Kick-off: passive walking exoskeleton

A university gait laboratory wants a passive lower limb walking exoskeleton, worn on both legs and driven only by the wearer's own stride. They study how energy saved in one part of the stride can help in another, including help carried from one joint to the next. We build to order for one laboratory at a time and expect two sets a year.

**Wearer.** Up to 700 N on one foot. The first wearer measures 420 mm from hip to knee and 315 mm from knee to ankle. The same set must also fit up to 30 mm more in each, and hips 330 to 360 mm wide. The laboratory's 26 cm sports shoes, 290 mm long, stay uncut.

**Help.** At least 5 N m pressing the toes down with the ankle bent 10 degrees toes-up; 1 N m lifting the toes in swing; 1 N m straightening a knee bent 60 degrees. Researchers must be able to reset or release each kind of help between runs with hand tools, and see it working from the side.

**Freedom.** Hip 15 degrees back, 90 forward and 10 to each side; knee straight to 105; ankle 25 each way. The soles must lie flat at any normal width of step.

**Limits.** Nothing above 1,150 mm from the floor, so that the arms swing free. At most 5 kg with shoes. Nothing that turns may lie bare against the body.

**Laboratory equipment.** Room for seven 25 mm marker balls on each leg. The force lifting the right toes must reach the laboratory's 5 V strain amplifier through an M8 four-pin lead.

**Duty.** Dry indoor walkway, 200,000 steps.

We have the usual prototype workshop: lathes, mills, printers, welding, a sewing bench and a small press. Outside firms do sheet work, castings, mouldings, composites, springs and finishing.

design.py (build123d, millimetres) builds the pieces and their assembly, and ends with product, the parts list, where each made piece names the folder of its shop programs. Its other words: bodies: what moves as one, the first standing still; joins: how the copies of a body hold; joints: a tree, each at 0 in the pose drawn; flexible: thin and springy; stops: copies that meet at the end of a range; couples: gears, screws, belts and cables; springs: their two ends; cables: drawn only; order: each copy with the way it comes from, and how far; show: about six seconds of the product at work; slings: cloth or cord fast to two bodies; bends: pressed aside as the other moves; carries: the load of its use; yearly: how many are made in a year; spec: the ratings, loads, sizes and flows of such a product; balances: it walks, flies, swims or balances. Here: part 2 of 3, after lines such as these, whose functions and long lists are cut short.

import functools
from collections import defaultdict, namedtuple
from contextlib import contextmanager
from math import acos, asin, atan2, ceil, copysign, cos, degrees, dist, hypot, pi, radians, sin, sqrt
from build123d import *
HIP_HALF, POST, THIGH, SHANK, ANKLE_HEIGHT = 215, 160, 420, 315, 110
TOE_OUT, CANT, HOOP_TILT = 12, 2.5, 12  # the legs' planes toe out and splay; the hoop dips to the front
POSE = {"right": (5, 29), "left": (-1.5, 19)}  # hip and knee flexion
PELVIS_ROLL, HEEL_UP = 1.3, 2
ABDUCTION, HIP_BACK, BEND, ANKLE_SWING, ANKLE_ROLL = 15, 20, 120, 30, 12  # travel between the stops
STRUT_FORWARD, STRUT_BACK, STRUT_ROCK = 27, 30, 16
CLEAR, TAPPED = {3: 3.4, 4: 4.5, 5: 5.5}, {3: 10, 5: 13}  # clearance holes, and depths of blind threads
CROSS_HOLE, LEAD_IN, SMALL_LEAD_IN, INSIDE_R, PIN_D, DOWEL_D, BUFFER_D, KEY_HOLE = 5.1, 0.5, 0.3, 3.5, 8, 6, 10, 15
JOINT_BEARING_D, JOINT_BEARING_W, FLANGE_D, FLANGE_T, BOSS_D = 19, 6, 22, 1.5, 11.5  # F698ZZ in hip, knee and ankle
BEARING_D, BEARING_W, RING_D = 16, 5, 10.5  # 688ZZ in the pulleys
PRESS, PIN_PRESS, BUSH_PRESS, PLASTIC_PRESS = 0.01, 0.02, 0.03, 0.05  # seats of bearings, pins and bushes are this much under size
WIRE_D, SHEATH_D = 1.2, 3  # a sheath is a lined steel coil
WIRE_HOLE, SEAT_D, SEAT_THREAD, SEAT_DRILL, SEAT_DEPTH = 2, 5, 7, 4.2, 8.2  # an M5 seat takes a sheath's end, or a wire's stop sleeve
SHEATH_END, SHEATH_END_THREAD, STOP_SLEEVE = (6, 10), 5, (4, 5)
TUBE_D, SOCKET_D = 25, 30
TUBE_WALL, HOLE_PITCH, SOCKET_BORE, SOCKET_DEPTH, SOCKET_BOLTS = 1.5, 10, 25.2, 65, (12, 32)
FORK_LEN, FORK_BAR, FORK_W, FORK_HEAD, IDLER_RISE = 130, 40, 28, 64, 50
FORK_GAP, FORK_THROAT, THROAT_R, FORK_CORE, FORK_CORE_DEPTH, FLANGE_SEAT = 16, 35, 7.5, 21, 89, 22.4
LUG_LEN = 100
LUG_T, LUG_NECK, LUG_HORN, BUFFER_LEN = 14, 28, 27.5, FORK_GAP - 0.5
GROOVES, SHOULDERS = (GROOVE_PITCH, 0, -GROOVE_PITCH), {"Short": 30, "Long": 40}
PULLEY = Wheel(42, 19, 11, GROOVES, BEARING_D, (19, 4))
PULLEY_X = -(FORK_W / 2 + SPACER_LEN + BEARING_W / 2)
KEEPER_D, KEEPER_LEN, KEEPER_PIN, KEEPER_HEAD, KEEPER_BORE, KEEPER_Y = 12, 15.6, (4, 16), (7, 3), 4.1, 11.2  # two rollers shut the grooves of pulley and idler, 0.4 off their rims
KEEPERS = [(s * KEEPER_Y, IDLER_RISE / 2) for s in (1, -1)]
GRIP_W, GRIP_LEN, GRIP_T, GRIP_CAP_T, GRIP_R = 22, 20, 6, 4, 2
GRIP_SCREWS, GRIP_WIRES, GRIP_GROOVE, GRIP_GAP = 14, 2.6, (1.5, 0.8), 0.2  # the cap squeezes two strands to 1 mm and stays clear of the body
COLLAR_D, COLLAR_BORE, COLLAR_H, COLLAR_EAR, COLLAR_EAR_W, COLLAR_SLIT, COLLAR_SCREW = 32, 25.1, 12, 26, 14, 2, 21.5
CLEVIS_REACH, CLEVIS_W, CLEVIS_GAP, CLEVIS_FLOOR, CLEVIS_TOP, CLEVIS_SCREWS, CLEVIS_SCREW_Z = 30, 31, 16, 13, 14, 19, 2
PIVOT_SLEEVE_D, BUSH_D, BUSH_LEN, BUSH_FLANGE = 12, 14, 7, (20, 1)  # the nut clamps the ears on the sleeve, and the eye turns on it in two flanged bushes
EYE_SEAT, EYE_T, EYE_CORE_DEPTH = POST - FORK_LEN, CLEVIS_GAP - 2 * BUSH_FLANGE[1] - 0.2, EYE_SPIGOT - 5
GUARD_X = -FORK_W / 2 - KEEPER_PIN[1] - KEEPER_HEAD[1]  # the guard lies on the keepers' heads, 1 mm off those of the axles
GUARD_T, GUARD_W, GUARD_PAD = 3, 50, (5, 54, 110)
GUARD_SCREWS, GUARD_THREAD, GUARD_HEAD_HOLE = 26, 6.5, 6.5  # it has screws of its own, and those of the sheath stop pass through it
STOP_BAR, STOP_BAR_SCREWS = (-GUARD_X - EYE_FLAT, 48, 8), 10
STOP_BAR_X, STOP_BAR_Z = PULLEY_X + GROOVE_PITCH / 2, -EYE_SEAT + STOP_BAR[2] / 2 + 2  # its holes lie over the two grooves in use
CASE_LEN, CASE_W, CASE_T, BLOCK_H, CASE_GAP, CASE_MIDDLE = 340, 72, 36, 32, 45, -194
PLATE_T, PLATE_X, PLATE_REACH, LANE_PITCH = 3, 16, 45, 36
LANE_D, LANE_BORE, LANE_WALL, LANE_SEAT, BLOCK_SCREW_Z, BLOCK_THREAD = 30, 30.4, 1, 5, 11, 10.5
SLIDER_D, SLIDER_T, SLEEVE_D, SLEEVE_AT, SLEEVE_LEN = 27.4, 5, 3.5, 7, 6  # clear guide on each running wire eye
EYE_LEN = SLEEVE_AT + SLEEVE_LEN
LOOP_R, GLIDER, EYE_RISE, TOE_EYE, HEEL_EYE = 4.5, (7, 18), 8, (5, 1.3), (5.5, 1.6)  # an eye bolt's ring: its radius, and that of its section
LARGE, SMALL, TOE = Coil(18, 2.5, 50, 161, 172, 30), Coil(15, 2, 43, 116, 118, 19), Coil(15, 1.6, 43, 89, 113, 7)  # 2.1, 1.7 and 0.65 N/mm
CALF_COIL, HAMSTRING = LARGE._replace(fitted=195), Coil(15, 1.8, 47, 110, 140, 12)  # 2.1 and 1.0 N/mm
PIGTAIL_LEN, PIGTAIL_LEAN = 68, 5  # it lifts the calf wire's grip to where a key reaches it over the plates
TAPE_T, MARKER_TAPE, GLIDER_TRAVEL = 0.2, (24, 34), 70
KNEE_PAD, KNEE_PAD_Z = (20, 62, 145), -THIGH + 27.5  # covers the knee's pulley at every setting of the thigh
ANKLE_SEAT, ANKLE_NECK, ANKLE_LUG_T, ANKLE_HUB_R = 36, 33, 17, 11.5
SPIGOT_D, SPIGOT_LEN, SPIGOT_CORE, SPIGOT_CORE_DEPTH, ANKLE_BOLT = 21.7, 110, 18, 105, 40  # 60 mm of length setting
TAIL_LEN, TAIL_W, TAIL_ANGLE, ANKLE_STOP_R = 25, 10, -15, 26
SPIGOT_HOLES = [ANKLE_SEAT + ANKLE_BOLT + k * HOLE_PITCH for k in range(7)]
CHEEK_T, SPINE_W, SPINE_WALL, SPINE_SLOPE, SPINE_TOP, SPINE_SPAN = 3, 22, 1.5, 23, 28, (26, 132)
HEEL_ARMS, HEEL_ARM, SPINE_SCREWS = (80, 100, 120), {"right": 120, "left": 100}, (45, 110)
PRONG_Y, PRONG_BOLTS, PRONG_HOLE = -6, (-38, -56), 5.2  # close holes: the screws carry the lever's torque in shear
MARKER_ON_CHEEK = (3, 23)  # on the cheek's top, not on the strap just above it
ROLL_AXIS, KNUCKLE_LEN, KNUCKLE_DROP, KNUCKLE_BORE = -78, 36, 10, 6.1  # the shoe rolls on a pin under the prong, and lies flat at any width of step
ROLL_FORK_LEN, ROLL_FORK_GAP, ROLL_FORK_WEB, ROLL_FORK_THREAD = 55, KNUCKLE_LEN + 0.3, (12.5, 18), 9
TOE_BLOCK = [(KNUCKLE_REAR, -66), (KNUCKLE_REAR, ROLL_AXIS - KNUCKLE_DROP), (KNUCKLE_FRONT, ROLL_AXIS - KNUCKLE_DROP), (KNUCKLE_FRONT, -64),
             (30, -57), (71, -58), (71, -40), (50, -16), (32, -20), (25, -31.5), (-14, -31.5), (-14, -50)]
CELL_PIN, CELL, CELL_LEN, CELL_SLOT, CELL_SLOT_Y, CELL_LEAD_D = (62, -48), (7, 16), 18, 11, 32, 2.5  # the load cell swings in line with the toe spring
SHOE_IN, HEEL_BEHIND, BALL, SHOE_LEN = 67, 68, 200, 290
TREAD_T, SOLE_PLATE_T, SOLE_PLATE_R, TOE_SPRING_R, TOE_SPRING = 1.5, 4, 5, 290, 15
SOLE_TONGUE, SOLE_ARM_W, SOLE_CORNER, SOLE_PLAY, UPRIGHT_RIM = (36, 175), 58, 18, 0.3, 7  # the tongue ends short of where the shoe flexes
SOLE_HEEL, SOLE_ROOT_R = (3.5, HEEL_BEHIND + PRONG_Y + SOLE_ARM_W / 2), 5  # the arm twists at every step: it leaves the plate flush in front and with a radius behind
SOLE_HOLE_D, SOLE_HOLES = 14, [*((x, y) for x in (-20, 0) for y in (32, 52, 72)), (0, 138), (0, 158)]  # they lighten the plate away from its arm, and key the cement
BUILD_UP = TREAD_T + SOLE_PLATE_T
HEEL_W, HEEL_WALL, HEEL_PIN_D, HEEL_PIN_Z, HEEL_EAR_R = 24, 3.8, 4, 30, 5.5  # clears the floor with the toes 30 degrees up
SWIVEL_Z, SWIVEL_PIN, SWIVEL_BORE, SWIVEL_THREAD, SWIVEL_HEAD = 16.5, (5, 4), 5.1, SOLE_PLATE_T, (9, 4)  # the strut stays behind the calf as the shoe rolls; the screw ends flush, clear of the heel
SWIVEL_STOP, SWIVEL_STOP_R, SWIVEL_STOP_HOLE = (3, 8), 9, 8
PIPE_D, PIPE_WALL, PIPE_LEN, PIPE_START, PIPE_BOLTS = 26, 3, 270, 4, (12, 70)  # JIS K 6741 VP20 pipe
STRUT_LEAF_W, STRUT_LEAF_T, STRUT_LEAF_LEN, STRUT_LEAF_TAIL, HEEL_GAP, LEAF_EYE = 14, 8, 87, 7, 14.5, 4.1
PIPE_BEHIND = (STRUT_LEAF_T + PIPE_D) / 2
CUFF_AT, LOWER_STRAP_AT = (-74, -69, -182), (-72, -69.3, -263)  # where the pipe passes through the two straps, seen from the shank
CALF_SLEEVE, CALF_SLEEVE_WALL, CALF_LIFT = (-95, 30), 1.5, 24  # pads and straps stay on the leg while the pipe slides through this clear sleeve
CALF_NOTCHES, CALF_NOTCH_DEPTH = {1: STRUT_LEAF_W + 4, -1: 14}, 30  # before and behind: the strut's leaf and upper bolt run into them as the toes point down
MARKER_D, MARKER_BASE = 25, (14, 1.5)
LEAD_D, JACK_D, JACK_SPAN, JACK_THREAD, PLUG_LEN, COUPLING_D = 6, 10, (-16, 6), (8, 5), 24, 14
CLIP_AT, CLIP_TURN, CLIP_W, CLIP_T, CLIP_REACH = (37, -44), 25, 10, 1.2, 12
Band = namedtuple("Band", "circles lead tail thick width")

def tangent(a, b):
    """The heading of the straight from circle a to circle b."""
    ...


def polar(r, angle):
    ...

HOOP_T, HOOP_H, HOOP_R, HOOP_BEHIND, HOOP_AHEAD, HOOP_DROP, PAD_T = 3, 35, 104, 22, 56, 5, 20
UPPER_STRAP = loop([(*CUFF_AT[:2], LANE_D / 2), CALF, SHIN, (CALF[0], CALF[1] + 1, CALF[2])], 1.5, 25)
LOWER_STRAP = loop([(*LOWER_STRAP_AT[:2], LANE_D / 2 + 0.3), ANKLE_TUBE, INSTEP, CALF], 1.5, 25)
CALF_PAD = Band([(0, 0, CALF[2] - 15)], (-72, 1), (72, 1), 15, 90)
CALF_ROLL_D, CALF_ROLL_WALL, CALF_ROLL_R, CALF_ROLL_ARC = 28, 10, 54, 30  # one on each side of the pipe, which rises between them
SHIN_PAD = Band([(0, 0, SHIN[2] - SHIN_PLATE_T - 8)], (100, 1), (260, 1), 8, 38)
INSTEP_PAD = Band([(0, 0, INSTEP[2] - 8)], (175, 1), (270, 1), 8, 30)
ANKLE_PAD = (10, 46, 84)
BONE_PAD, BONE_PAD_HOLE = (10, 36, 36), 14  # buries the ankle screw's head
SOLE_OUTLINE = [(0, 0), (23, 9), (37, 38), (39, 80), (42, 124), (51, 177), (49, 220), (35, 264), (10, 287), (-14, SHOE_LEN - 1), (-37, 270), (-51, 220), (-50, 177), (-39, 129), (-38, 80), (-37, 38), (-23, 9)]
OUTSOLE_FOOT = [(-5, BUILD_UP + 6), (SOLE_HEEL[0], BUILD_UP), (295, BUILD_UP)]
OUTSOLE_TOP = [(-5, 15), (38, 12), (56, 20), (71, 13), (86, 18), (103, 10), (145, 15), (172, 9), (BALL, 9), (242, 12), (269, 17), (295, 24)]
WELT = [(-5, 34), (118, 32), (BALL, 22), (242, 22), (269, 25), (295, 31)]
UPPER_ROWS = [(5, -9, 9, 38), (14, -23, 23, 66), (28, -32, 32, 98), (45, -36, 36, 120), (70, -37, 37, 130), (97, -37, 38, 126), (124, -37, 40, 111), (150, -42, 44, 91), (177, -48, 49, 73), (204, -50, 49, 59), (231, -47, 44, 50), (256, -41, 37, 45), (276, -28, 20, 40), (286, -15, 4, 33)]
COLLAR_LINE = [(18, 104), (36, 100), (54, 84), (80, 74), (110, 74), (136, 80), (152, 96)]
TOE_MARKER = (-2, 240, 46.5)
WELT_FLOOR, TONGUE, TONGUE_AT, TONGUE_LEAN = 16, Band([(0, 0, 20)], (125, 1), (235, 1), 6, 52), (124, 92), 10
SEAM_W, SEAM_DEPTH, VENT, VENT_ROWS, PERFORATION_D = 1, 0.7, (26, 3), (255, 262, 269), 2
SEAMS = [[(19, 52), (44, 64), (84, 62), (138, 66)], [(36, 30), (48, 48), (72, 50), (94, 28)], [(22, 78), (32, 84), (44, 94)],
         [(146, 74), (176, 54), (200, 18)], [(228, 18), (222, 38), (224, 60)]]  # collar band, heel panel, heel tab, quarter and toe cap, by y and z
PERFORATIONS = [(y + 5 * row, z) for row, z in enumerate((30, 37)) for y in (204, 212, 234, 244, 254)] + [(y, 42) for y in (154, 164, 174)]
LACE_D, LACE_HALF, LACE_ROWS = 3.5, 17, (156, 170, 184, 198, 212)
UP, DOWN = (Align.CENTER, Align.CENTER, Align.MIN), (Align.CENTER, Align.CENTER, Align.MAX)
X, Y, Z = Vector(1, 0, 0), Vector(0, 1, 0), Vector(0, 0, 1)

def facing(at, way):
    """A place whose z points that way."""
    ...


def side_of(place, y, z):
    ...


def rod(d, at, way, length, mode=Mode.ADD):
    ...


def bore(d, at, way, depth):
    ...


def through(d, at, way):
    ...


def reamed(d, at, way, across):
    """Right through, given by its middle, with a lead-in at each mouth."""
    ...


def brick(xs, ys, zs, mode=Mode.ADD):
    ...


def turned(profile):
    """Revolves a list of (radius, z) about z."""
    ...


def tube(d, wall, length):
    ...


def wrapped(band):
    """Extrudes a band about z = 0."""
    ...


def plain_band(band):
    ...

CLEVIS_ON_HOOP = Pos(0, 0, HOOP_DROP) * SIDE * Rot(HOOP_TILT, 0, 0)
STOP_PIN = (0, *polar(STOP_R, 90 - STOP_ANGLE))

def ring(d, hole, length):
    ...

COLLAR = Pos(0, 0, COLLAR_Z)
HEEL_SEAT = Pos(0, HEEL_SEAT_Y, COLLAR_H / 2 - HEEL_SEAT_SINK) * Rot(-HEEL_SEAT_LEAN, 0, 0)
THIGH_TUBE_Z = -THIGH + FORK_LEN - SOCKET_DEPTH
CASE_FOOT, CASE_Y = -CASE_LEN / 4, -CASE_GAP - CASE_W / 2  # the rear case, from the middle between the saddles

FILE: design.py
def flat_pad(size, hole=0, places=((0, 0),), corner=8):
    with BuildPart() as p:
        with BuildSketch(Plane.YZ):
            RectangleRounded(*size[1:], corner)
            if hole:
                with Locations(*places):
                    Circle(hole / 2, mode=Mode.SUBTRACT)
        extrude(amount=size[0] / 2, both=True)
    return p.part


def make_knee_pad():
    return flat_pad(KNEE_PAD)


def make_ankle_pad():
    return flat_pad(ANKLE_PAD)


def make_ankle_bone_pad():
    return flat_pad(BONE_PAD, BONE_PAD_HOLE)


# ================================================================ ankle and foot: the ankle's axis is x
TAIL_CLEARS = ANKLE_SWING + degrees(asin((TAIL_W + BUFFER_D) / 2 / ANKLE_STOP_R))
ANKLE_STOPS = [(0, *polar(ANKLE_STOP_R, TAIL_ANGLE + s * TAIL_CLEARS - 90)) for s in (1, -1)]
SPINE = Rot(SPINE_SLOPE, 0, 0) * Pos(0, 0, SPINE_TOP - SPINE_W / 2)
ANKLE_BOSS = SPINE_W - 2 * FLANGE_T  # the bearings' flanges lie inside the cheeks
ROLL_ON_FOOT, ROLL_ON_SHOE = Pos(0, PRONG_Y, ROLL_AXIS), Pos(SHOE_IN, HEEL_BEHIND + PRONG_Y, ANKLE_HEIGHT + ROLL_AXIS)
LEVER_HALF = SPINE_W / 2 + CHEEK_T


def make_ankle_lug():
    """Its tail swings between the lever's two stop pins."""
    top = ANKLE_SEAT + SPIGOT_LEN
    with BuildPart() as p:
        with BuildSketch(Plane.YZ) as head:
            Circle(ANKLE_HUB_R)
            Rectangle(2 * ANKLE_HUB_R, ANKLE_NECK, align=(Align.CENTER, Align.MIN))
            with Locations(polar(TAIL_LEN / 2, TAIL_ANGLE - 90)):
                SlotCenterToCenter(TAIL_LEN, TAIL_W, rotation=TAIL_ANGLE - 90)
            fillet([v for v in head.vertices() if abs(dist((v.X, v.Y), (0, 0)) - ANKLE_HUB_R) < 1e-3 and v.Y < -1], INSIDE_R)
        extrude(amount=ANKLE_LUG_T / 2, both=True)
        rod(BOSS_D, (-ANKLE_BOSS / 2, 0, 0), X, ANKLE_BOSS)
        turned([(0, ANKLE_NECK), (SOCKET_D / 2, ANKLE_NECK), (SOCKET_D / 2, ANKLE_SEAT), (SPIGOT_D / 2, ANKLE_SEAT), (SPIGOT_D / 2, top - 1), (SPIGOT_D / 2 - 1, top), (0, top)])
        bore(SPIGOT_CORE, (0, 0, top), -Z, SPIGOT_CORE_DEPTH)
        reamed(PIN_D, (0, 0, 0), X, ANKLE_BOSS)
        for z in SPIGOT_HOLES:
            through(CROSS_HOLE, (0, 0, z), Y)
    return p.part


def make_lever_cheek():
    tip = -SPINE_SPAN[1]
    outline = [(24, -26), (16, 19), (3, 31), side_of(SPINE, -10, SPINE_W / 2), side_of(SPINE, tip, SPINE_W / 2), side_of(SPINE, tip, -19), (-40, -25), (-20, -64), (5, -66), (8, -35)]
    with BuildPart() as p:
        with BuildSketch(Plane.YZ) as cheek:
            Polygon(*outline, align=None)
            fillet(cheek.vertices(), 3)
        extrude(amount=CHEEK_T / 2, both=True)
        reamed(JOINT_BEARING_D - PRESS, (0, 0, 0), X, CHEEK_T)
        for at in ANKLE_STOPS:
            reamed(DOWEL_D - PIN_PRESS, at, X, CHEEK_T)
        for y in SPINE_SCREWS:
            through(CLEAR[4], (0, *side_of(SPINE, -y, 0)), X)
        for z in PRONG_BOLTS:
            through(PRONG_HOLE, (0, PRONG_Y, z), X)
    return p.part


def make_lever_spine():
    """Three holes set the heel wire's arm."""
    with BuildPart() as p:
        with BuildSketch(Plane.XZ.offset(SPINE_SPAN[0])):
            Rectangle(SPINE_W, SPINE_W)
            Rectangle(SPINE_W - 2 * SPINE_WALL, SPINE_W - 2 * SPINE_WALL, mode=Mode.SUBTRACT)
        extrude(amount=SPINE_SPAN[1] - SPINE_SPAN[0])
        for y in HEEL_ARMS:
            through(CLEAR[5], (0, -y, 0), Z)
        for y in SPINE_SCREWS:
            through(CLEAR[4], (0, -y, 0), X)
    return p.part


def make_toe_block():
    """Spaces the lever's prong. The shoe rolls on its knuckle, and the toe spring's link swings on a screw in its slot."""
    with BuildPart() as p:
        with BuildSketch(Plane.YZ) as side:
            Polygon(*TOE_BLOCK, align=None)
            fillet(side.vertices(), INSIDE_R)
        extrude(amount=SPINE_W / 2, both=True)
        brick((-CELL_SLOT / 2, CELL_SLOT / 2), (CELL_SLOT_Y, 100), (-100, 0), Mode.SUBTRACT)
        for z in PRONG_BOLTS:
            through(PRONG_HOLE, (0, PRONG_Y, z), X)
        through(CLEAR[4], (0, *CELL_PIN), X)
        through(4, (0, *CLIP_AT), X)
        reamed(KNUCKLE_BORE, ROLL_ON_FOOT.position, Y, KNUCKLE_LEN)
    return p.part


ROLL_FORK_R = (ROLL_FORK_WEB[0] * cos(radians(ANKLE_ROLL)) - SPINE_W / 2) / sin(radians(ANKLE_ROLL))
ROLL_FORK_SCREWS = [s * (ROLL_FORK_LEN + ROLL_FORK_GAP) / 4 for s in (1, -1)]


def make_roll_fork():
    """Its pin lies along y; the edges of its web meet the knuckle, and stop the roll both ways."""
    web, back = ROLL_FORK_WEB
    with BuildPart() as p:
        with BuildSketch(Plane.XZ):
            Circle(ROLL_FORK_R)
            Rectangle(back, 2 * ROLL_FORK_R, align=(Align.MAX, Align.CENTER))
        extrude(amount=ROLL_FORK_LEN / 2, both=True)
        brick((-web, 20), (-ROLL_FORK_GAP / 2, ROLL_FORK_GAP / 2), (-20, 20), Mode.SUBTRACT)
        reamed(DOWEL_D - PIN_PRESS, (0, 0, 0), Y, ROLL_FORK_LEN)
        for y in ROLL_FORK_SCREWS:
            bore(5, (-back, y, 0), X, ROLL_FORK_THREAD)
    return p.part


HEEL_THROAT = STRUT_LEAF_T / 2 * cos(radians(STRUT_BACK)) + STRUT_LEAF_TAIL * sin(radians(STRUT_BACK))
HEEL_RISE = (HEEL_THROAT * cos(radians(STRUT_FORWARD)) - STRUT_LEAF_T / 2) / sin(radians(STRUT_FORWARD))
SOLE_Y, SOLE_BEND_Z = ROLL_ON_SHOE.position.Y, BUILD_UP + SOLE_PLATE_R
SOLE_BEND = SHOE_IN - ROLL_FORK_WEB[1] - SOLE_PLATE_R - SOLE_PLATE_T
SWIVEL = Pos(0, SOLE_HEEL[0] - SOLE_PLATE_R - SOLE_PLATE_T, SWIVEL_Z)  # on the back of the sole plate's tail
HEEL_PIVOT = (-HEEL_WALL - HEEL_THROAT, HEEL_PIN_Z - SWIVEL_Z)  # seen from the swivel
# The sole plate's two flanges: where each bend starts and which way it goes, its width, and the height of its top
SOLE_FLANGES = {"arm": ((SOLE_BEND, SOLE_Y), 0, SOLE_ARM_W, ROLL_ON_SHOE.position.Z + UPRIGHT_RIM), "tail": ((0, SOLE_HEEL[0]), -90, HEEL_W, HEEL_PIN_Z + HEEL_RISE)}


def sole_outline():
    with BuildSketch() as outline:
        with BuildLine():
            Spline(*SOLE_OUTLINE, periodic=True)
        make_face()
    return outline.sketch


def sole_plan(play=0):
    """The sole plate's flat part: the whole heel, and a tongue under the arch."""
    (rear, front), (wide, tip) = SOLE_HEEL, SOLE_TONGUE
    with BuildSketch() as front_edge:
        with Locations((0, front + play)):
            Rectangle(4 * SOLE_BEND, front + play - rear, align=(Align.CENTER, Align.MAX))
            SlotOverall(2 * (tip - front), wide + 2 * play, rotation=90)
        fillet([v for v in front_edge.vertices() if abs(v.X) < wide and abs(v.Y - front - play) < 1e-3], SOLE_CORNER - play)
    return front_edge.sketch


def sole_flat():
    with BuildSketch() as plan:
        add(sole_plan())
        add(sole_outline(), mode=Mode.INTERSECT)
        with Locations((0, SOLE_Y)):
            Rectangle(SOLE_BEND, SOLE_ARM_W, align=(Align.MIN, Align.CENTER))
        fillet(plan.vertices().filter_by(lambda v: abs(v.Y - SOLE_Y + SOLE_ARM_W / 2) < 1e-3).sort_by(Axis.X)[0], SOLE_ROOT_R)
        with Locations(*SOLE_HOLES):
            Circle(SOLE_HOLE_D / 2, mode=Mode.SUBTRACT)
    return plan.sketch


@functools.cache
def make_sole_plate():
    """Carries the ankle's torque along the foot; its arm rises to the roll fork, and its tail to the heel bracket."""
    with BuildPart() as p:
        extrude(Pos(0, 0, TREAD_T) * sole_flat(), SOLE_PLATE_T, dir=Z)
        for at, heading, wide, top in SOLE_FLANGES.values():
            flange = Band([(0, SOLE_BEND_Z, SOLE_PLATE_R)], (0, 1), (90, top - SOLE_BEND_Z), SOLE_PLATE_T, wide)
            add(Pos(*at) * Rot(0, 0, heading) * Rot(90, 0, 0) * plain_band(flange))
        for way in (X, Y):
            fillet([edge for edge in p.edges().filter_by(Axis((0, 0, 0), way)) if edge.center().Z > HEEL_PIN_Z and edge.length < SOLE_PLATE_T + 0.1], INSIDE_R)
        for y in ROLL_FORK_SCREWS:
            through(CLEAR[5], (ROLL_ON_SHOE * Pos(0, y, 0)).position, X)
        bore(4, SWIVEL.position, Y, SOLE_PLATE_T)
        bore(SWIVEL_STOP[0] - PIN_PRESS, SWIVEL.position + Z * SWIVEL_STOP_R, Y, SOLE_PLATE_T)
    return p.part


def make_left_sole_plate():
    return left_hand(make_sole_plate())


def rocker(depth, thick):
    """A layer that lies so deep under the outsole, seen from the side; it rises with the toes."""
    return Band([(BALL, BUILD_UP + TOE_SPRING_R, TOE_SPRING_R + depth)], (0, BALL - SOLE_HEEL[0]), (TOE_SPRING, SHOE_LEN - BALL), thick, SHOE_LEN)


def under_sole(plan, depth, thick):
    """A sheet, cut to a plan and laid to the rocker."""
    with BuildPart() as blank:
        add(Plane.YZ * plain_band(rocker(depth, thick)))
        extrude(plan, 50, both=True, mode=Mode.INTERSECT)
    with BuildPart() as p:
        thicken(Shell([face for face in blank.faces() if face.normal_at().Z > 0.9]), -thick)
    return p.part


def filler_plan():
    with BuildSketch() as plan:
        add(sole_outline())
        add(sole_plan(SOLE_PLAY), mode=Mode.SUBTRACT)
    return plan.faces().sort_by(Axis.Y)[-1]


@functools.cache
def make_sole_filler():
    return under_sole(filler_plan(), 0, SOLE_PLATE_T)


def make_left_sole_filler():
    return left_hand(make_sole_filler())


@functools.cache
def make_sole_tread():
    return under_sole(sole_outline(), SOLE_PLATE_T, TREAD_T)


def make_left_sole_tread():
    return left_hand(make_sole_tread())


def make_heel_bracket():
    """Drawn about its swivel, which lies along y. The end of its slot stops the strut both ways, and a pin in its large hole stops the swivel."""
    (y, z), low = HEEL_PIVOT, SOLE_BEND_Z - SWIVEL_Z
    back, top = y - HEEL_EAR_R, z + HEEL_RISE
    with BuildPart() as p:
        with BuildSketch(Plane.YZ) as side:
            Polygon((-HEEL_WALL - 2, low), (0, low), (0, top), (back, top), (back, z - 3), align=None)
            fillet(side.vertices().group_by(Axis.X)[0], HEEL_RISE)
        extrude(amount=HEEL_W / 2, both=True)
        brick((-HEEL_GAP / 2, HEEL_GAP / 2), (back, -HEEL_WALL), (low, top), Mode.SUBTRACT)
        reamed(HEEL_PIN_D - PIN_PRESS, (0, y, z), X, HEEL_W)
        through(SWIVEL_BORE, (0, 0, 0), Y)
        through(SWIVEL_STOP_HOLE, (0, 0, SWIVEL_STOP_R), Y)
    return p.part


def make_strut_leaf():
    with BuildPart() as p:
        with Locations((0, 0, -STRUT_LEAF_TAIL)):
            Box(STRUT_LEAF_W, STRUT_LEAF_T, STRUT_LEAF_LEN, align=UP)
        through(LEAF_EYE, (0, 0, 0), X)
        for z in PIPE_BOLTS:
            through(5, (0, 0, PIPE_START + z), Y)
    return p.part


def make_calf_strut():
    with BuildPart() as p:
        tube(PIPE_D, PIPE_WALL, PIPE_LEN)
        for z in PIPE_BOLTS:
            through(CLEAR[5], (0, 0, z), Y)
    return p.part


def make_calf_sleeve():
    with BuildPart() as p:
        tube(LANE_D, CALF_SLEEVE_WALL, CALF_SLEEVE[1] - CALF_SLEEVE[0])
        for s, wide in CALF_NOTCHES.items():
            brick((-wide / 2, wide / 2), (0, s * LANE_D), (0, CALF_NOTCH_DEPTH), Mode.SUBTRACT)
    return p.part


def make_calf_pad():
    return plain_band(CALF_PAD)


def make_calf_roll():
    with BuildPart() as p:
        with BuildSketch(Plane.XZ.rotated((0, 0, -90 - CALF_ROLL_ARC / 2))):
            with Locations((CALF_ROLL_R, 0)):
                Circle(CALF_ROLL_D / 2)
                Circle(CALF_ROLL_D / 2 - CALF_ROLL_WALL, mode=Mode.SUBTRACT)
        revolve(axis=Axis.Z, revolution_arc=CALF_ROLL_ARC)
    return p.part


def make_shin_pad():
    return plain_band(SHIN_PAD)


def make_instep_pad():
    return plain_band(INSTEP_PAD)


def make_upper_calf_strap():
    return plain_band(UPPER_STRAP)


def make_lower_calf_strap():
    return plain_band(LOWER_STRAP)


# ================================================================ bought: shoes
def sole_layer(bottom, top):
    with BuildPart() as p:
        extrude(sole_outline(), 50, both=True)
        with BuildSketch(Plane.YZ):
            Polygon(*bottom, *top[::-1], align=None)
        extrude(amount=70, both=True, mode=Mode.INTERSECT)
    return p.part


def arch(half, high, t):
    return half * copysign(abs(cos(t)) ** 0.75, cos(t)), high * abs(sin(t)) ** 0.8


def on_vamp(x, y):
    """The height of the upper over a point."""
    a, b = next(pair for pair in zip(UPPER_ROWS, UPPER_ROWS[1:]) if y <= pair[1][0])
    _, inner, outer, top = (p + (q - p) * (y - a[0]) / (b[0] - a[0]) for p, q in zip(a, b))
    return WELT_FLOOR + arch(0, top - WELT_FLOOR, acos(abs((2 * x - inner - outer) / (outer - inner)) ** (4 / 3)))[1]


def last(inset, floor):
    """The upper's smooth body, or with an inset the room for the foot."""
    rows = UPPER_ROWS[1:-1] if inset else UPPER_ROWS
    with BuildPart() as p:
        for y, inner, outer, top in rows:
            half, middle = (outer - inner) / 2 - inset, (outer + inner) / 2
            turns = [k * pi / 12 for k in range(13)]
            with BuildSketch(Plane.XZ.offset(-y)):
                with BuildLine():
                    edge = Spline(*(Vector(middle, floor) + Vector(arch(half, top - inset - floor, t)) for t in turns))
                    Line(edge @ 1, edge @ 0)
                make_face()
        loft()
    return p.part


def seams():
    """Shallow grooves between the upper's panels."""
    with BuildPart() as p:
        for points in SEAMS:
            with BuildSketch(Plane.YZ):
                across = [(Vector(b) - Vector(a)).normalized().cross(Z) * SEAM_W / 2 for a, b in zip([points[0], *points], [*points[1:], points[-1]])]
                with BuildLine():
                    sides = [Spline(*(Vector(at) + s * half for at, half in zip(points, across))) for s in (1, -1)]
                    for end in (0, 1):
                        Line(*(side @ end for side in sides))
                make_face()
            extrude(amount=70, both=True)
        add(last(SEAM_DEPTH, WELT_FLOOR), mode=Mode.SUBTRACT)
    return p.part

@functools.cache
def make_right_shoe_upper():
    with BuildPart() as p:
        add(last(0, WELT_FLOOR))
        add(last(4, 12), mode=Mode.SUBTRACT)
        with BuildSketch(Plane.YZ):
            Polygon((WELT[0][0], 0), (WELT[-1][0], 0), *WELT[::-1], align=None)
            with BuildLine():
                rim = Spline(*COLLAR_LINE)
                Polyline(rim @ 1, (COLLAR_LINE[-1][0], 150), (COLLAR_LINE[0][0], 150), rim @ 0)
            make_face()
        extrude(amount=70, both=True, mode=Mode.SUBTRACT)
        bore(MARKER_BASE[0] + 4, TOE_MARKER, Z, 10)
        add(seams(), mode=Mode.SUBTRACT)
        with BuildSketch(Plane.YZ):
            with Locations(*PERFORATIONS):
                Circle(PERFORATION_D / 2)
        extrude(amount=70, both=True, mode=Mode.SUBTRACT)
        with BuildSketch(Plane.XY.offset(WELT[-1][1] + 4)):
            with Locations(*((TOE_MARKER[0], y) for y in VENT_ROWS)):
                SlotOverall(*VENT)
        extrude(amount=30, mode=Mode.SUBTRACT)
    return p.part


@functools.cache
def make_right_shoe_tongue():
    with BuildPart() as blank:
        wrapped(TONGUE)
        with BuildSketch(Plane.XZ):
            RectangleRounded(42, TONGUE.width, 16)
        extrude(amount=40, both=True, mode=Mode.INTERSECT)
    with BuildPart() as p:
        add(Pos(0, *TONGUE_AT) * Rot(TONGUE_LEAN, 0, 0) * blank.part)
        add(make_right_shoe_upper(), mode=Mode.SUBTRACT)
    return p.part


@functools.cache
def make_right_shoe_midsole():
    return sole_layer(OUTSOLE_TOP, WELT)


@functools.cache
def make_right_shoe_outsole():
    with BuildPart() as p:
        add(sole_layer(OUTSOLE_FOOT, OUTSOLE_TOP))
        add(Plane.YZ * plain_band(rocker(0, 30)), mode=Mode.SUBTRACT)
    return p.part


def left_hand(shape):
    with BuildPart() as p:
        add(shape.mirror(Plane.YZ))
    return p.part


def make_left_shoe_upper():
    return left_hand(make_right_shoe_upper())


def make_left_shoe_tongue():
    return left_hand(make_right_shoe_tongue())


def make_left_shoe_midsole():
    return left_hand(make_right_shoe_midsole())


def make_left_shoe_outsole():
    return left_hand(make_right_shoe_outsole())


# ================================================================ bought: standard parts
def make_screw(d, length, head="button"):
    """ISO 7380, ISO 4762 or ISO 4017; the head bears at z = 0."""
    across, high, key = {"button": (1.9 * d, 0.55 * d, 0.6 * d), "cap": (1.5 * d + 1, d, 0.8 * d), "hex": (1.6 * d, 0.7 * d, 0)}[head]
    shank = [(0, -length), (0.38 * d, -length), (d / 2, 0.12 * d - length), (d / 2, 0)]
    crown = {"button": [(across / 2, 0), (across / 2, 0.15 * high), (0.44 * across, 0.5 * high), (0.34 * across, 0.8 * high), (0.22 * across, high)],
             "cap": [(across / 2, 0), (across / 2, 0.9 * high), (0.45 * across, high)]}.get(head, [])
    with BuildPart() as p:
        turned([*shank, *crown, (0, high if crown else 0)])
        with BuildSketch(Plane.XY.offset(high)):
            RegularPolygon((key or across) / 2, 6, major_radius=False)
        extrude(amount=-(0.35 * d if key else high), mode=Mode.SUBTRACT if key else Mode.ADD)
    return p.part


NUTS = {4: (7, 3.2, 5), 5: (8, 4.7, 6.2), 6: (10, 5.2, 7)}
WASHERS = {4: (4.3, 9, 0.8), 5: (5.3, 10, 1), 6: (6.4, 12, 1.6)}
SHOULDER_THREAD, KEEPER_THREAD = 11, 5


def make_lock_nut(d):
    """ISO 10511."""
    flats, body, high = NUTS[d]
    with BuildPart() as p:
        with BuildSketch():
            RegularPolygon(flats / 2, 6, major_radius=False)
        extrude(amount=body)
        with Locations((0, 0, body)):
            Cone(0.47 * flats, 0.4 * flats, high - body, align=UP)
        through(d, (0, 0, 0), Z)
    return p.part


def make_washer(d):
    """ISO 7089."""
    hole, outside, thick = WASHERS[d]
    with BuildPart() as p:
        tube(outside, (outside - hole) / 2, thick)
    return p.part


def make_shoulder_screw(d, length, thread_d, thread_len, head):
    """The head (across, high) bears at z = 0."""
    r, t, tip, (across, high) = d / 2 - 0.01, thread_d / 2, -length - thread_len, head
    with BuildPart() as p:
        turned([(0, tip), (t - 0.4, tip), (t, tip + 0.4), (t, -length), (r - 0.1, -length), (r, 0.1 - length), (r, 0), (across / 2, 0), (across / 2, high - 0.5), (across / 2 - 0.5, high), (0, high)])
        with BuildSketch(Plane.XY.offset(high)):
            RegularPolygon(d / 4, 6, major_radius=False)
        extrude(amount=-0.55 * high, mode=Mode.SUBTRACT)
    return p.part


def make_axle(word):
    """ISO 7379, 8 mm, M6."""
    return make_shoulder_screw(PIN_D, SHOULDERS[word], 6, SHOULDER_THREAD, (13, 5.5))


def make_dowel(d, length):
    """ISO 8734."""
    with BuildPart() as p:
        turned([(0, 0), (d / 2 - 0.5, 0), (d / 2, 0.5), (d / 2, length - 0.5), (d / 2 - 0.5, length), (0, length)])
    return p.part


def make_outer_ring(inner, outside, w=BEARING_W, flange=0):
    """With its balls and shields; a flange lies at the top."""
    r, shield = outside / 2, outside / 2 - 1.1
    top = [(r, w - FLANGE_T), (flange / 2, w - FLANGE_T), (flange / 2, w)] if flange else [(r, w - 0.3), (r - 0.3, w)]
    with BuildPart() as p:
        turned([(inner / 2 + 0.05, 0.3), (shield, 0.3), (shield, 0), (r - 0.3, 0), (r, 0.3), *top, (shield, w), (shield, w - 0.3), (inner / 2 + 0.05, w - 0.3)])
    return p.part


def make_hip_bush():
    """Its flange bears at z = 0."""
    (across, thick), r = BUSH_FLANGE, PIVOT_SLEEVE_D / 2 + 0.03
    with BuildPart() as p:
        turned([(r, thick - BUSH_LEN), (BUSH_D / 2, thick - BUSH_LEN), (BUSH_D / 2, 0), (across / 2, 0), (across / 2, thick), (r, thick)])
    return p.part


def make_eye_bolt(d, length, ring):
    """The collar bears at z = 0, and the ring stands in the plane x = 0."""
    with BuildPart() as p:
        turned([(0, -length), (d / 2, -length), (d / 2, 0), (d, 0), (d, 1), (d / 2, 2.5), (0, 2.5)])
        with Locations(facing((0, 0, EYE_RISE), X)):
            Torus(*ring)
    return p.part


def make_wire_eye(d=SLEEVE_D - 0.05, length=SLEEVE_LEN):
    """A loop of the rope, closed by a pressed sleeve or a glider; the section of a heel eye bolt's ring, hooked into it, is centred at z = 0."""
    with BuildPart() as p:
        with Locations(facing((0, 0, LOOP_R - HEEL_EYE[1] - WIRE_D / 2), X)):
            Torus(LOOP_R, WIRE_D / 2)
        rod(d, (0, 0, SLEEVE_AT), Z, length)
    return p.part


def gripped(z):
    """A rope's end, from z up, as its grip flattens it."""
    with BuildPart() as p:
        with Locations((0, 0, z)):
            Cylinder(WIRE_D / 2, GRIP_LEN, align=UP)
            Box(WIRE_D, WIRE_D - GRIP_GAP, GRIP_LEN, align=UP, mode=Mode.INTERSECT)
    return p.part


def make_heel_loop():
    with BuildPart() as p:
        add(gripped(EYE_LEN))
        add(make_wire_eye())
    return p.part


def make_pigtail():
    """Its stop sleeve bears at z = 0."""
    with BuildPart() as p:
        add(gripped(PIGTAIL_LEN - GRIP_LEN))
        Cylinder(WIRE_D / 2, PIGTAIL_LEN - GRIP_LEN, align=UP)
        Cylinder(STOP_SLEEVE[0] / 2, STOP_SLEEVE[1], align=DOWN)
    return p.part


def make_stop_sleeve():
    """Threaded on a rope's end, and pressed there."""
    return ring(STOP_SLEEVE[0], WIRE_D, STOP_SLEEVE[1])


def make_sheath_end():
    """Screws into its seat down to z = 0; the sheath is caught in its barrel, and turns in it."""
    across, long = SHEATH_END
    with BuildPart() as p:
        turned([(WIRE_HOLE / 2, -SHEATH_END_THREAD), (SEAT_D / 2, -SHEATH_END_THREAD), (SEAT_D / 2, 0), (across / 2, 0), (across / 2, long),
                (SHEATH_D / 2, long), (SHEATH_D / 2, 2), (WIRE_HOLE / 2, 2)])
    return p.part


def make_marker():
    across, thick = MARKER_BASE
    with BuildPart() as p:
        Cylinder(across / 2, thick, align=UP)
        Cylinder(3, thick + 3, align=UP)
        with Locations((0, 0, thick + 0.5 + MARKER_D / 2)):
            Sphere(MARKER_D / 2)
    return p.part


def make_tape(wide, long):
    with BuildPart() as p:
        Box(wide, long, TAPE_T, align=UP)
    return p.part


def make_lead_socket():
    """M8 four-pin keyed socket on the load cell's own lead; its mouth faces +z."""
    with BuildPart() as p:
        rod(JACK_D, (0, 0, JACK_SPAN[0]), Z, JACK_SPAN[1] - JACK_SPAN[0])
        chamfer(p.edges().sort_by(Axis.Z)[0], 2)
        bore(JACK_THREAD[0], (0, 0, JACK_SPAN[1]), -Z, JACK_THREAD[1] + 2)
    return p.part


def make_lead_plug():
    """Its coupling nut bears on the socket at z = 0, and stands free for the fingers."""
    (d, long), nut = JACK_THREAD, JACK_D / 2
    with BuildPart() as p:
        turned([(0, -long), (d / 2, -long), (d / 2, 0), (nut, 0), (nut, 9), (nut - 0.8, 9), (nut - 0.8, PLUG_LEN - 6), (LEAD_D / 2 + 0.4, PLUG_LEN), (0, PLUG_LEN)])
    return p.part


CLIP_RING = (0, CLIP_REACH, JACK_D / 2 + CLIP_T)


def make_lead_clip():
    """Its screw's hole is the z axis; the socket lies along x."""
    with BuildPart() as p:
        brick((-CLIP_W / 2, CLIP_W / 2), (-CLIP_W / 2, CLIP_REACH), (0, 2 * CLIP_T))
        rod(JACK_D + 2 * CLIP_T, Vector(CLIP_RING) - X * CLIP_W / 2, X, CLIP_W)
        through(JACK_D, CLIP_RING, X)
        through(WASHERS[4][0], (0, 0, 0), Z)
    return p.part


def make_spine_plug():
    with BuildPart() as p:
        Box(SPINE_W, SPINE_W, 2, align=UP)
        Box(SPINE_W - 2 * SPINE_WALL, SPINE_W - 2 * SPINE_WALL, 8, align=DOWN)
    return p.part


def tap_ends():
    bore(4, (0, 0, 0), -Z, 8)
    bore(4, (0, 0, -CELL_LEN), Z, 8)


def make_load_cell():
    """M4 in both ends; its lead leaves toward -y."""
    with BuildPart() as p:
        Box(*CELL, CELL_LEN, align=DOWN)
        rod(CELL_LEAD_D + 1.5, (0, -CELL[1] / 2, -CELL_LEN / 2), -Y, 2)
        tap_ends()
    return p.part


def make_toe_pillar():
    """On the left it stands in for the load cell."""
    with BuildPart() as p:
        Cylinder(4, CELL_LEN, align=DOWN)
        tap_ends()
    return p.part


# ================================================================ where everything goes, in the order of assembly
PLACES, BODIES = defaultdict(list), defaultdict(list, pelvis=[])
JOINS, JOINTS, STOPS, COUPLES, SPRINGS, SLINGS, BENDS, CABLES, ORDER = ([] for _ in range(9))


def shoe_on_foot(roll):
    return ROLL_ON_FOOT * Rot(0, roll, 0) * ROLL_ON_SHOE.inverse()


def strut_pose(ankle, roll):
    """The strut's rock and lean on its shoe, and the cuff's height on the pipe, that keep the pad on the calf."""
    x, y, z = ((Pos(0, 0, -SHANK) * Rot(ankle, 0, 0) * shoe_on_foot(roll) * SWIVEL).inverse() * Pos(*CUFF_AT)).position
    ahead, up = y - HEEL_PIVOT[0], hypot(x, z) - HEEL_PIVOT[1]
    height = sqrt(ahead ** 2 + up ** 2 - PIPE_BEHIND ** 2)
    return degrees(atan2(x, z)), degrees(atan2(ahead, up) + atan2(PIPE_BEHIND, height)), height - PIPE_START


class Leg:
    """The frames of one leg, and the books in which its copies, joints and wires are entered."""

    def __init__(self, side, height=0):
        self.side, self.hand, self.steps, self.tips = side, 1 if side == "right" else -1, ORDER, []
        self.hip, self.knee = POSE[side]
        self.hoop = Pos(0, 0, height) * Rot(0, self.hand * PELVIS_ROLL, 0) * Rot(-HOOP_TILT, 0, 0) * Pos(0, 0, -HOOP_DROP)
        self.clevis = self.hoop * CLEVIS_ON_HOOP
        self.abduction = CANT - degrees(asin(self.clevis.x_axis.direction.Z))
        self.post = self.clevis * Rot(0, -self.abduction, 0)
        self.thigh = self.post * Pos(0, 0, -POST) * Rot(self.hip, 0, 0)
        self.shank = self.thigh * Pos(0, 0, -THIGH) * Rot(-self.knee, 0, 0)
        self.ankle = self.knee - self.hip - HEEL_UP - degrees(asin(self.post.y_axis.direction.Z))
        self.foot = self.shank * Pos(0, 0, -SHANK) * Rot(self.ankle, 0, 0)
        self.shoe = self.foot * shoe_on_foot(CANT)
        self.rock, self.lean, self.cuff = strut_pose(self.ankle, CANT)
        self.heel = self.shoe * SWIVEL * Rot(0, self.rock, 0)
        self.strut = self.heel * Pos(0, *HEEL_PIVOT) * Rot(-self.lean, 0, 0)
        self.pipe = self.strut * Pos(0, -PIPE_BEHIND, PIPE_START)

    def name(self, word):
        return word if word == "pelvis" else f"{self.side} {word}"

    def handed(self, piece):
        return piece if self.side == "right" else "Left " + piece.lower()

    def seen(self, v):
        return [round(c, 4) for c in (self.hand * v.X, v.Y, v.Z)]

    def point(self, place):
        return self.seen(place.position)

    def way(self, place, v):
        return self.seen((place * Pos(v)).position - place.position)

    def copy(self, piece, body, place, even="x"):
        """Enters a copy; even is the axis along which the piece is its own mirror image."""
        if self.hand < 0:
            flip = lambda v: Vector(-v.X, v.Y, v.Z)
            x, z = flip(place.x_axis.direction), flip(place.z_axis.direction)
            place = Plane(flip(place.position), -x if even == "x" else x, -z if even == "z" else z).location
        PLACES[piece].append(place)
        BODIES[self.name(body)].append(copy := f"{piece}-{len(PLACES[piece])}")
        return copy

    def step(self, copies, place, way, travel):
        how = {"in_place": way} if isinstance(way, str) else {"from": self.way(place, way), "travel": travel} if self.steps else {}
        self.steps.append({"put": copies, **how})

    def put(self, piece, body, place, way=Z, travel=40, even="x", join=None):
        """A copy that comes in along one of its own axes, or is wound or threaded in place."""
        copy = self.copy(piece, body, place, even)
        self.step([copy], place, way, travel)
        if join:
            JOINS.append([copy, *join])
        return copy

    @contextmanager
    def group(self, word, place, way, travel):
        outer, self.steps = self.steps, []
        yield
        steps, self.steps = self.steps, outer
        self.steps.append({"group": self.name(word), "steps": steps})
        self.step(["@" + self.name(word)], place, way, travel)

    def bolt(self, screw, d, body, place, grip, washer=False):
        """A screw whose head bears at the place, through a grip, with a lock nut and perhaps a washer under it."""
        copy = self.put(screw, body, place, travel=grip + 25)
        self.nut(d, body, place * Pos(0, 0, -grip) * Rot(180, 0, 0), washer)
        return copy

    def nut(self, d, body, place, washer=True):
        if washer:
            self.put(f"Washer M{d}", body, place, travel=20)
        self.put(f"Lock nut M{d}", body, place * Pos(0, 0, WASHERS[d][2] * washer), travel=20)

    def bearing(self, kind, outer_body, inner_body, place, seat):
        rings = [self.copy(f"{kind} outer ring", outer_body, place), self.copy(f"{kind} inner ring", inner_body, place)]
        self.step(rings, place, Z, 20)
        JOINS.append([rings[0], seat, "press"])

    def wheel(self, piece, kind, word, on, axle, way=Z):
        """A wheel with its bearing, about the middle of the axle's place."""
        with self.group(word, axle, way, 30):
            self.bearing(kind, word, on, axle * Pos(0, 0, -BEARING_W / 2), self.put(piece, word, axle))
        self.joint(word, on, word, axle, Z)

    def joint(self, word, on, moves, place, axis, span=None, between=(), kind="hinge", **more):
        turn = self.hand if kind == "hinge" else 1
        JOINTS.append({"name": self.name(word), "type": kind, "on": self.name(on), "moves": self.name(moves), "at": self.point(place), "axis": [turn * c for c in self.way(place, axis)], **more})
        if span:
            JOINTS[-1]["range"] = span = [round(v, 1) for v in span]
            STOPS.extend({"joint": self.name(word), "at": at, "between": list(pair)} for at, pair in zip(span, between) if pair)

    def curve(self, points):
        """Points (body, frame, (x, y, z), direction) of a free run."""
        return [[self.name(body), self.point(frame * Pos(*at)), self.way(frame, Vector(way).normalized())] for body, frame, at, way in points]

    def taut(self, points):
        """A wire under tension, through points (body, frame, (x, y, z)); with a radius as fourth value, it runs behind (+) or before (-) a wheel there."""
        spots = [(self.thigh.inverse() * frame * Pos(*at)).position for _, frame, at, *_ in points]
        radii, run, before = [sum(point[3:]) for point in points], [], 0
        for k, (a, b, ra, rb) in enumerate(zip(spots, spots[1:], radii, radii[1:])):
            heading = tangent((a.Y, a.Z, ra), (b.Y, b.Z, rb)) if ra or rb else 0
            side = Vector(0, *polar(1, heading - 90))
            start, end = a + side * ra, b + side * rb
            way, turn = (end - start).normalized(), min(2, (end - start).length / 3)
            wrap = copysign(copysign(1, ra) * (heading - before) % 360, ra) if ra else 0
            steps = ceil(abs(wrap) / 50)
            for passing in (before + wrap * n / steps for n in range(1, steps)):
                run.append((points[k - 1][0], self.thigh, a + Vector(0, *polar(ra, passing - 90)), (0, *polar(1, passing))))
            run += [(points[k][0], self.thigh, start + way * turn * (k > 0 and not ra), way),
                    (points[k + (not rb)][0], self.thigh, end - way * turn * (k < len(spots) - 2 and not rb), way)]
            before = heading
        return self.curve(run)


def cable(d, finish, *runs):
    CABLES.append({"d": d, "finish": finish, "through": [point for run in runs for point in run]})


def wire_run(knee, ankle, end, r):
    """A wire from the front of a wheel on the knee's axis to a point (y, z) of the foot: its length, and how far it leans back on the foot."""
    y, z = side_of(Pos(0, 0, -SHANK) * Rot(ankle, 0, 0), *end)
    swing = atan2(-y, -z) + asin(r / hypot(y, z))
    return sqrt(y * y + z * z - r * r) + r * (radians(knee) + swing), -degrees(swing) - ankle


def heel_run(ankle, arm):
    """The bare heel wire, from its sheath's end to the lever's eye: its length, and how far it leans back on the foot."""
    eye = side_of(Pos(0, 0, -SHANK) * Rot(ankle, 0, 0) * SPINE, -arm, SPINE_W / 2 + EYE_RISE)
    ahead, up = (a - b for a, b in zip(side_of(COLLAR * HEEL_SEAT, 0, -SHEATH_END_THREAD), eye))
    return hypot(ahead, up), -degrees(atan2(ahead, up)) - ankle


def build_shoe(leg):
    """Shoe, sole plate and calf strut."""
    shoe, side, roll, swivel = leg.shoe, leg.side.capitalize(), leg.shoe * ROLL_ON_SHOE, leg.shoe * SWIVEL
    outsole, _, upper, _ = parts = [leg.copy(f"{side} shoe {part}", "shoe", shoe) for part in ("outsole", "midsole", "upper", "tongue")]
    leg.step(parts, shoe, Z, 150)
    with leg.group("sole plate", shoe, -Z, 100):
        plate = leg.put(leg.handed("Sole plate"), "shoe", shoe, join=(outsole, "glue"))
        leg.roll_fork = leg.put("Roll fork", "shoe", roll, X, even="y")
        for y in ROLL_FORK_SCREWS:
            leg.put("Screw M5x12, thread lock", "shoe", roll * facing((-ROLL_FORK_WEB[1] - SOLE_PLATE_T, y, 0), -X), travel=20)
        stop = leg.put("Swivel stop pin", "shoe", swivel * facing((0, SOLE_PLATE_T + 0.5, SWIVEL_STOP_R), -Y), travel=15, join=(plate, "press"))
        bracket = leg.put("Heel bracket", "heel", leg.heel, -Y)
        leg.put("Swivel screw", "shoe", swivel * facing((0, -SWIVEL_PIN[1], 0), -Y), travel=30)
    leg.joint("heel swivel", "shoe", "heel", swivel, Y, (-STRUT_ROCK - leg.rock, STRUT_ROCK - leg.rock), [(bracket, stop)] * 2, holds_by="load")
    filler = leg.put(leg.handed("Sole filler"), "shoe", shoe, -Z, 30, join=(outsole, "glue"))
    JOINS.append([leg.put(leg.handed("Sole tread"), "shoe", shoe, -Z, 30, join=(plate, "glue")), filler, "glue"])
    with leg.group("calf strut", leg.strut, -Y, 40):
        leaf = leg.put("Strut leaf", "strut", leg.strut)
        leg.strut_pipe = leg.put("Calf strut", "strut", leg.pipe, -Y)
        for z in PIPE_BOLTS:
            seat = leg.pipe * facing((0, -PIPE_D / 2, z), -Y)
            leg.put("Washer M5", "strut", seat, travel=12)
            leg.put("Strut bolt, thread lock", "strut", seat * Pos(0, 0, WASHERS[5][2]))
    leg.put("Heel pin", "heel", leg.heel * facing((-HEEL_W / 2, *HEEL_PIVOT), X), travel=30, join=(bracket, "press"))
    leg.joint("calf strut", "heel", "strut", leg.strut, -X, (-STRUT_BACK - leg.lean, STRUT_FORWARD - leg.lean), [(leaf, bracket)] * 2, holds_by="load")
    leg.put("Marker", "shoe", shoe * Pos(*TOE_MARKER), join=(upper, "glue"))
    lace_up(leg)


def build_lever(leg):
    """Heel lever, with the ankle joint and the toe spring's link."""
    foot, spine, lug_place = leg.foot, leg.foot * SPINE, leg.shank * Pos(0, 0, -SHANK)
    lean = wire_run(leg.knee, leg.ankle, CELL_PIN, PULLEY.pitch)[1]
    link = foot * Pos(0, *CELL_PIN) * Rot(lean, 0, 0)
    leg.cell, ring_face = link * Pos(0, 0, TOE_EYE[0] - TOE_EYE[1] - 2 + EYE_RISE + CELL_LEN), ANKLE_BOSS / 2 + JOINT_BEARING_W

    def cheek(s):
        with leg.group(f"cheek {s}", foot, X, 40):
            plate = leg.put("Lever cheek", "foot", foot * Pos(s * (SPINE_W + CHEEK_T) / 2, 0, 0))
            leg.bearing("Joint bearing", "foot", "shank", foot * facing((s * ring_face, 0, 0), -s * X), plate)
        return plate

    with leg.group("heel lever", foot, X, 70):
        inner = cheek(-1)
        box = leg.put("Lever spine", "foot", spine, X)
        block = leg.put("Toe block", "foot", foot, X)
        pins = [leg.put("Ankle stop pin", "foot", foot * facing(Vector(at) - X * LEVER_HALF, X), join=(inner, "press")) for at in ANKLE_STOPS]
        buffers = [leg.put("Stop buffer", "foot", foot * facing(Vector(at) - X * BUFFER_LEN / 2, X)) for at in ANKLE_STOPS]
        lug = leg.put("Ankle lug", "shank", lug_place, X)
        outer = cheek(1)
        JOINS.extend([pin, outer, "press"] for pin in pins)
        for y in SPINE_SCREWS:
            leg.bolt("Spine screw", 4, "foot", spine * facing((LEVER_HALF, -y, 0), X), 2 * LEVER_HALF)
        for z in PRONG_BOLTS:
            leg.bolt("Screw M5x35", 5, "foot", foot * facing((LEVER_HALF, PRONG_Y, z), X), 2 * LEVER_HALF)
        leg.bolt("Short shoulder screw", 6, "shank", lug_place * facing((-ring_face, 0, 0), -X), 2 * ring_face, True)
        leg.put("Ankle bone pad", "foot", foot * Pos(-LEVER_HALF - BONE_PAD[0] / 2, 0, 0), -X, 20, join=(inner, "glue"))
        leg.heel_eye = spine * Pos(0, -HEEL_ARM[leg.side], SPINE_W / 2)
        leg.bolt("Heel eye bolt", 5, "foot", leg.heel_eye, SPINE_W, True)
        leg.put("Spine plug", "foot", spine * facing((0, -SPINE_SPAN[1], 0), -Y), join=(box, "press"))
        with leg.group("toe link", link, Z, 50):
            leg.put("Load cell" if leg.side == "right" else "Toe pillar", "toe link", leg.cell)
            for end in (leg.cell, leg.cell * Pos(0, 0, -CELL_LEN) * Rot(180, 0, 0)):
                leg.put("Toe eye bolt", "toe link", end, travel=15)
        leg.bolt("Link screw", 4, "foot", foot * facing((SPINE_W / 2, *CELL_PIN), X), SPINE_W)
    leg.put("Roll pin", "shoe", leg.shoe * ROLL_ON_SHOE * facing((0, -ROLL_FORK_LEN / 2, 0), Y), -Z, 60, join=(leg.roll_fork, "press"))
    strut_back = {leg.name("calf strut"): round(1 - STRUT_BACK - leg.lean)}
    leg.joint("ankle", "shank", "foot", foot, X, (-ANKLE_SWING - leg.ankle, ANKLE_SWING - leg.ankle), [(lug, b) for b in buffers], holds_by="load", lifted=True,
              after={leg.name("toe link"): round(wire_run(leg.knee, ANKLE_SWING, CELL_PIN, PULLEY.pitch)[1] - lean), **strut_back})
    leg.joint("ankle roll", "foot", "shoe", foot * ROLL_ON_FOOT, Y, (-ANKLE_ROLL - CANT, ANKLE_ROLL - CANT), [(leg.roll_fork, block)] * 2, holds_by="load", lifted=True, after=strut_back)
    leg.joint("toe link", "foot", "toe link", link, X, slack=True)
    leg.put("Marker", "foot", foot * facing((LEVER_HALF, *MARKER_ON_CHEEK), X), join=(outer, "glue"))


def lace_up(leg):
    lying = lambda x, y, way, lift=0.5: ("shoe", leg.shoe, (x, y, on_vamp(x, y) + LACE_D * lift), way)
    for s in (1, -1):
        for near, far in zip(LACE_ROWS, LACE_ROWS[1:]):
            cable(LACE_D, "white fabric", leg.curve([lying(s * LACE_HALF, near, (-s, 0.4, 0.3)), lying(0, (near + far) / 2, (-s, 0.4, -0.25), 1 + s / 2), lying(-s * LACE_HALF, far, (-s, 0.4, -0.6))]))
        knot = LACE_ROWS[0] + 4
        cable(LACE_D, "white fabric", leg.curve([lying(0, knot, (s, 0, 0.2), 2.5), lying(s * 22, knot + 22, (0, 1, -0.5), 6), lying(s * 8, knot + 30, (-s, -0.5, 0.3), 4), lying(0, knot, (0, -1, 0.5), 2.5)]))


def grip(leg, body, place):
    """A bridge clamp on two strands that run along z, one of them through the place's origin; its screws face -y."""
    face = place * Pos(GRIP_WIRES / 2, (WIRE_D - GRIP_GAP) / 2 - GRIP_GROOVE[1], 0)
    with leg.group(f"grip {len(PLACES['Wire grip']) + 1}", place, -Y, 30):
        leg.put("Wire grip", body, face)
        leg.put("Grip cap", body, face * Pos(0, -GRIP_GAP - GRIP_CAP_T, 0), -Y, 15)
        for s in (1, -1):
            leg.put("Screw M4x10, thread lock", body, face * facing((s * GRIP_SCREWS / 2, -GRIP_GAP - GRIP_CAP_T, 0), -Y), travel=15)


def cross_bolts(leg, body, frame, mouth, inward):
    """Two bolts through a socket, heads to the rear of the frame."""
    for depth in SOCKET_BOLTS:
        leg.bolt("Screw M5x40", 5, body, frame * facing((0, -SOCKET_D / 2, mouth + inward * depth), -Y), SOCKET_D)


def build_joint(leg, word, upper, lower, fork_place, lug_place, pulley):
    """Fork, lug, bearings, stop, two pulleys and their keepers; gives the copies that meet at the stops."""
    fork = leg.put("Joint fork", upper, fork_place)
    buffer = leg.copy("Stop buffer", upper, fork_place * facing(Vector(STOP_PIN) - X * BUFFER_LEN / 2, X))
    leg.step([buffer], fork_place, Y, 30)
    leg.put("Joint stop pin", upper, fork_place * facing(Vector(STOP_PIN) - X * FORK_W / 2, X), join=(fork, "press"))
    lug = leg.put("Joint lug", lower, lug_place, -Z, 60)
    for s in (1, -1):
        leg.bearing("Joint bearing", upper, lower, fork_place * facing((s * FORK_GAP / 2, 0, 0), s * X), fork)
    for body, wheel, z in ((lower, f"{word} pulley", 0), (upper, f"{word} idler", IDLER_RISE)):
        axle = fork_place * facing((PULLEY_X, 0, z), -X)
        leg.put("Pulley spacer", body, fork_place * facing((-FORK_W / 2, 0, z), -X))
        leg.wheel(pulley, "Pulley bearing", wheel, body, axle)
        screw = leg.put("Long shoulder screw", body, axle * Pos(0, 0, BEARING_W / 2), travel=75)
        leg.nut(6, body, fork_place * facing((FORK_W / 2, 0, z), X))
        leg.tips.append((body, screw, fork_place * Pos(PULLEY_X - BEARING_W / 2 + SHOULDERS["Long"] + SHOULDER_THREAD, 0, z)))
    for at in KEEPERS:
        axle = fork_place * facing((-FORK_W / 2 - KEEPER_PIN[1], *at), -X)
        with leg.group(f"keeper {len(PLACES['Keeper roller']) + 1}", axle, Z, 30):
            leg.put("Keeper screw", upper, axle)
            leg.put("Keeper roller", upper, axle * Pos(0, 0, -(KEEPER_PIN[1] + KEEPER_LEN) / 2), -Z, 30)
    return [(lug, buffer)] * 2


def build_frame(leg):
    """Shank, knee, thigh, hip and post, from the ankle up."""
    post, thigh, shank = leg.post, leg.thigh, leg.shank
    leg.shank_tube = leg.put("Shank tube", "shank", shank * Pos(0, 0, ANKLE_SEAT - SHANK), travel=130)
    leg.bolt("Screw M5x35", 5, "shank", shank * facing((0, TUBE_D / 2, SPIGOT_HOLES[0] - SHANK), Y), TUBE_D)
    leg.collar = shank * COLLAR
    leg.put(leg.handed("Shank collar"), "shank", leg.collar, travel=90, join=(leg.shank_tube, "clamp"))
    leg.bolt("Collar screw", 4, "shank", leg.collar * facing((COLLAR_SCREW, -COLLAR_EAR_W / 2, 0), -Y), COLLAR_EAR_W)
    with leg.group("knee joint", shank, Z, 90):
        stops = build_joint(leg, "knee", "thigh", "shank", thigh * Pos(0, 0, -THIGH), shank, "Knee pulley")
    leg.joint("knee", "thigh", "shank", shank, -X, (-leg.knee, BEND - leg.knee), stops, holds_by="load", lifted=True)
    cross_bolts(leg, "shank", shank, -LUG_LEN, 1)
    leg.put("Thigh tube", "thigh", thigh * Pos(0, 0, THIGH_TUBE_Z), travel=90)
    cross_bolts(leg, "thigh", thigh, FORK_LEN - THIGH, -1)
    with leg.group("hip joint", thigh, Z, 90):
        stops = build_joint(leg, "hip", "post", "thigh", post * Pos(0, 0, -POST), thigh * Rot(0, 0, 180), "Hip pulley")
    leg.joint("hip", "post", "thigh", thigh, X, (-HIP_BACK - leg.hip, BEND - HIP_BACK - leg.hip), stops, holds_by="load", lifted=True)
    cross_bolts(leg, "thigh", thigh * Rot(0, 0, 180), -LUG_LEN, 1)
    with leg.group("hip eye", post, Z, 70):
        eye = leg.put("Hip eye", "post", post, even="y")
        for s in (1, -1):
            leg.put("Hip bush", "post", post * facing((0, s * EYE_T / 2, 0), s * Y), travel=15, join=(eye, "press"))
        leg.put("Hip sleeve", "pelvis", post * facing((0, -CLEVIS_GAP / 2, 0), Y), travel=25)
    cross_bolts(leg, "post", post, -EYE_SEAT, -1)
    leg.put("Sheath stop", "post", post, -X, even="y")
    for s in (1, -1):
        leg.put("Cap screw M3x25, nylon patch", "post", post * facing((GUARD_X, s * STOP_BAR_SCREWS / 2, STOP_BAR_Z), -X))
    guard = leg.put("Hip guard", "post", post * Pos(GUARD_X - GUARD_T / 2, 0, 0), -X, 20)
    for s in (1, -1):
        leg.put("Screw M3x8, nylon patch", "post", post * facing((GUARD_X - GUARD_T, s * GUARD_SCREWS / 2, STOP_BAR_Z), -X), travel=20)
    leg.put("Hip guard pad", "post", post * Pos(GUARD_X - GUARD_T - GUARD_PAD[0] / 2, 0, (GUARD_PAD[2] - GUARD_PAD[1]) / 2 - POST), -X, 20, join=(guard, "glue"))
    clevis = leg.put("Hip clevis", "pelvis", leg.clevis, even="y")
    leg.bolt("Short shoulder screw", 6, "pelvis", leg.clevis * facing((0, -CLEVIS_W / 2, 0), -Y), CLEVIS_W, True)
    other = LEGS["left" if leg.side == "right" else "right"]
    leg.joint("hip abduction", "pelvis", "post", post, -Y, (-ABDUCTION - leg.abduction, ABDUCTION - leg.abduction), [(eye, clevis)] * 2, holds_by="load", lifted=True,
              after={other.name("hip abduction"): round(ABDUCTION - other.abduction - 1)})


# The upper end of a spring runs as its slider, the lower end as its tail
Lane = namedtuple("Lane", "case side piece size height runs")
LANES = {"hamstring": Lane("rear", -1, "Hamstring spring", HAMSTRING, 122, ["slider"]), "calf": Lane("rear", 1, "Calf spring", CALF_COIL, 77, ["slider", "tail"]),
         "toe": Lane("front", -1, "Small spring", SMALL, 93, ["tail"]), "kneecap": Lane("front", 1, "Large spring", LARGE, 78, ["tail"])}


def case_foot(leg, case):
    """The middle of a case's lower end."""
    if case == "rear":
        return leg.thigh * Pos(PLATE_X - CASE_T / 2, CASE_Y, CASE_MIDDLE + CASE_FOOT)
    return leg.thigh * Pos(PLATE_X + PLATE_T - CASE_T / 2, -CASE_Y, CASE_MIDDLE - CASE_FOOT - CASE_LEN)


def lane_foot(leg, word):
    return case_foot(leg, LANES[word].case) * Pos(0, LANES[word].side * LANE_PITCH / 2, 0)


def spring_end(leg, word, end):
    """The body that a lane's spring is hooked to, and the hook's place, with z away from the spring."""
    lane = LANES[word]
    at = Pos(0, 0, lane.height + lane.size.fitted) if end == "slider" else Pos(0, 0, lane.height) * Rot(180, 0, 0)
    return f"{word} {end}" if end in lane.runs else "thigh", lane_foot(leg, word) * at
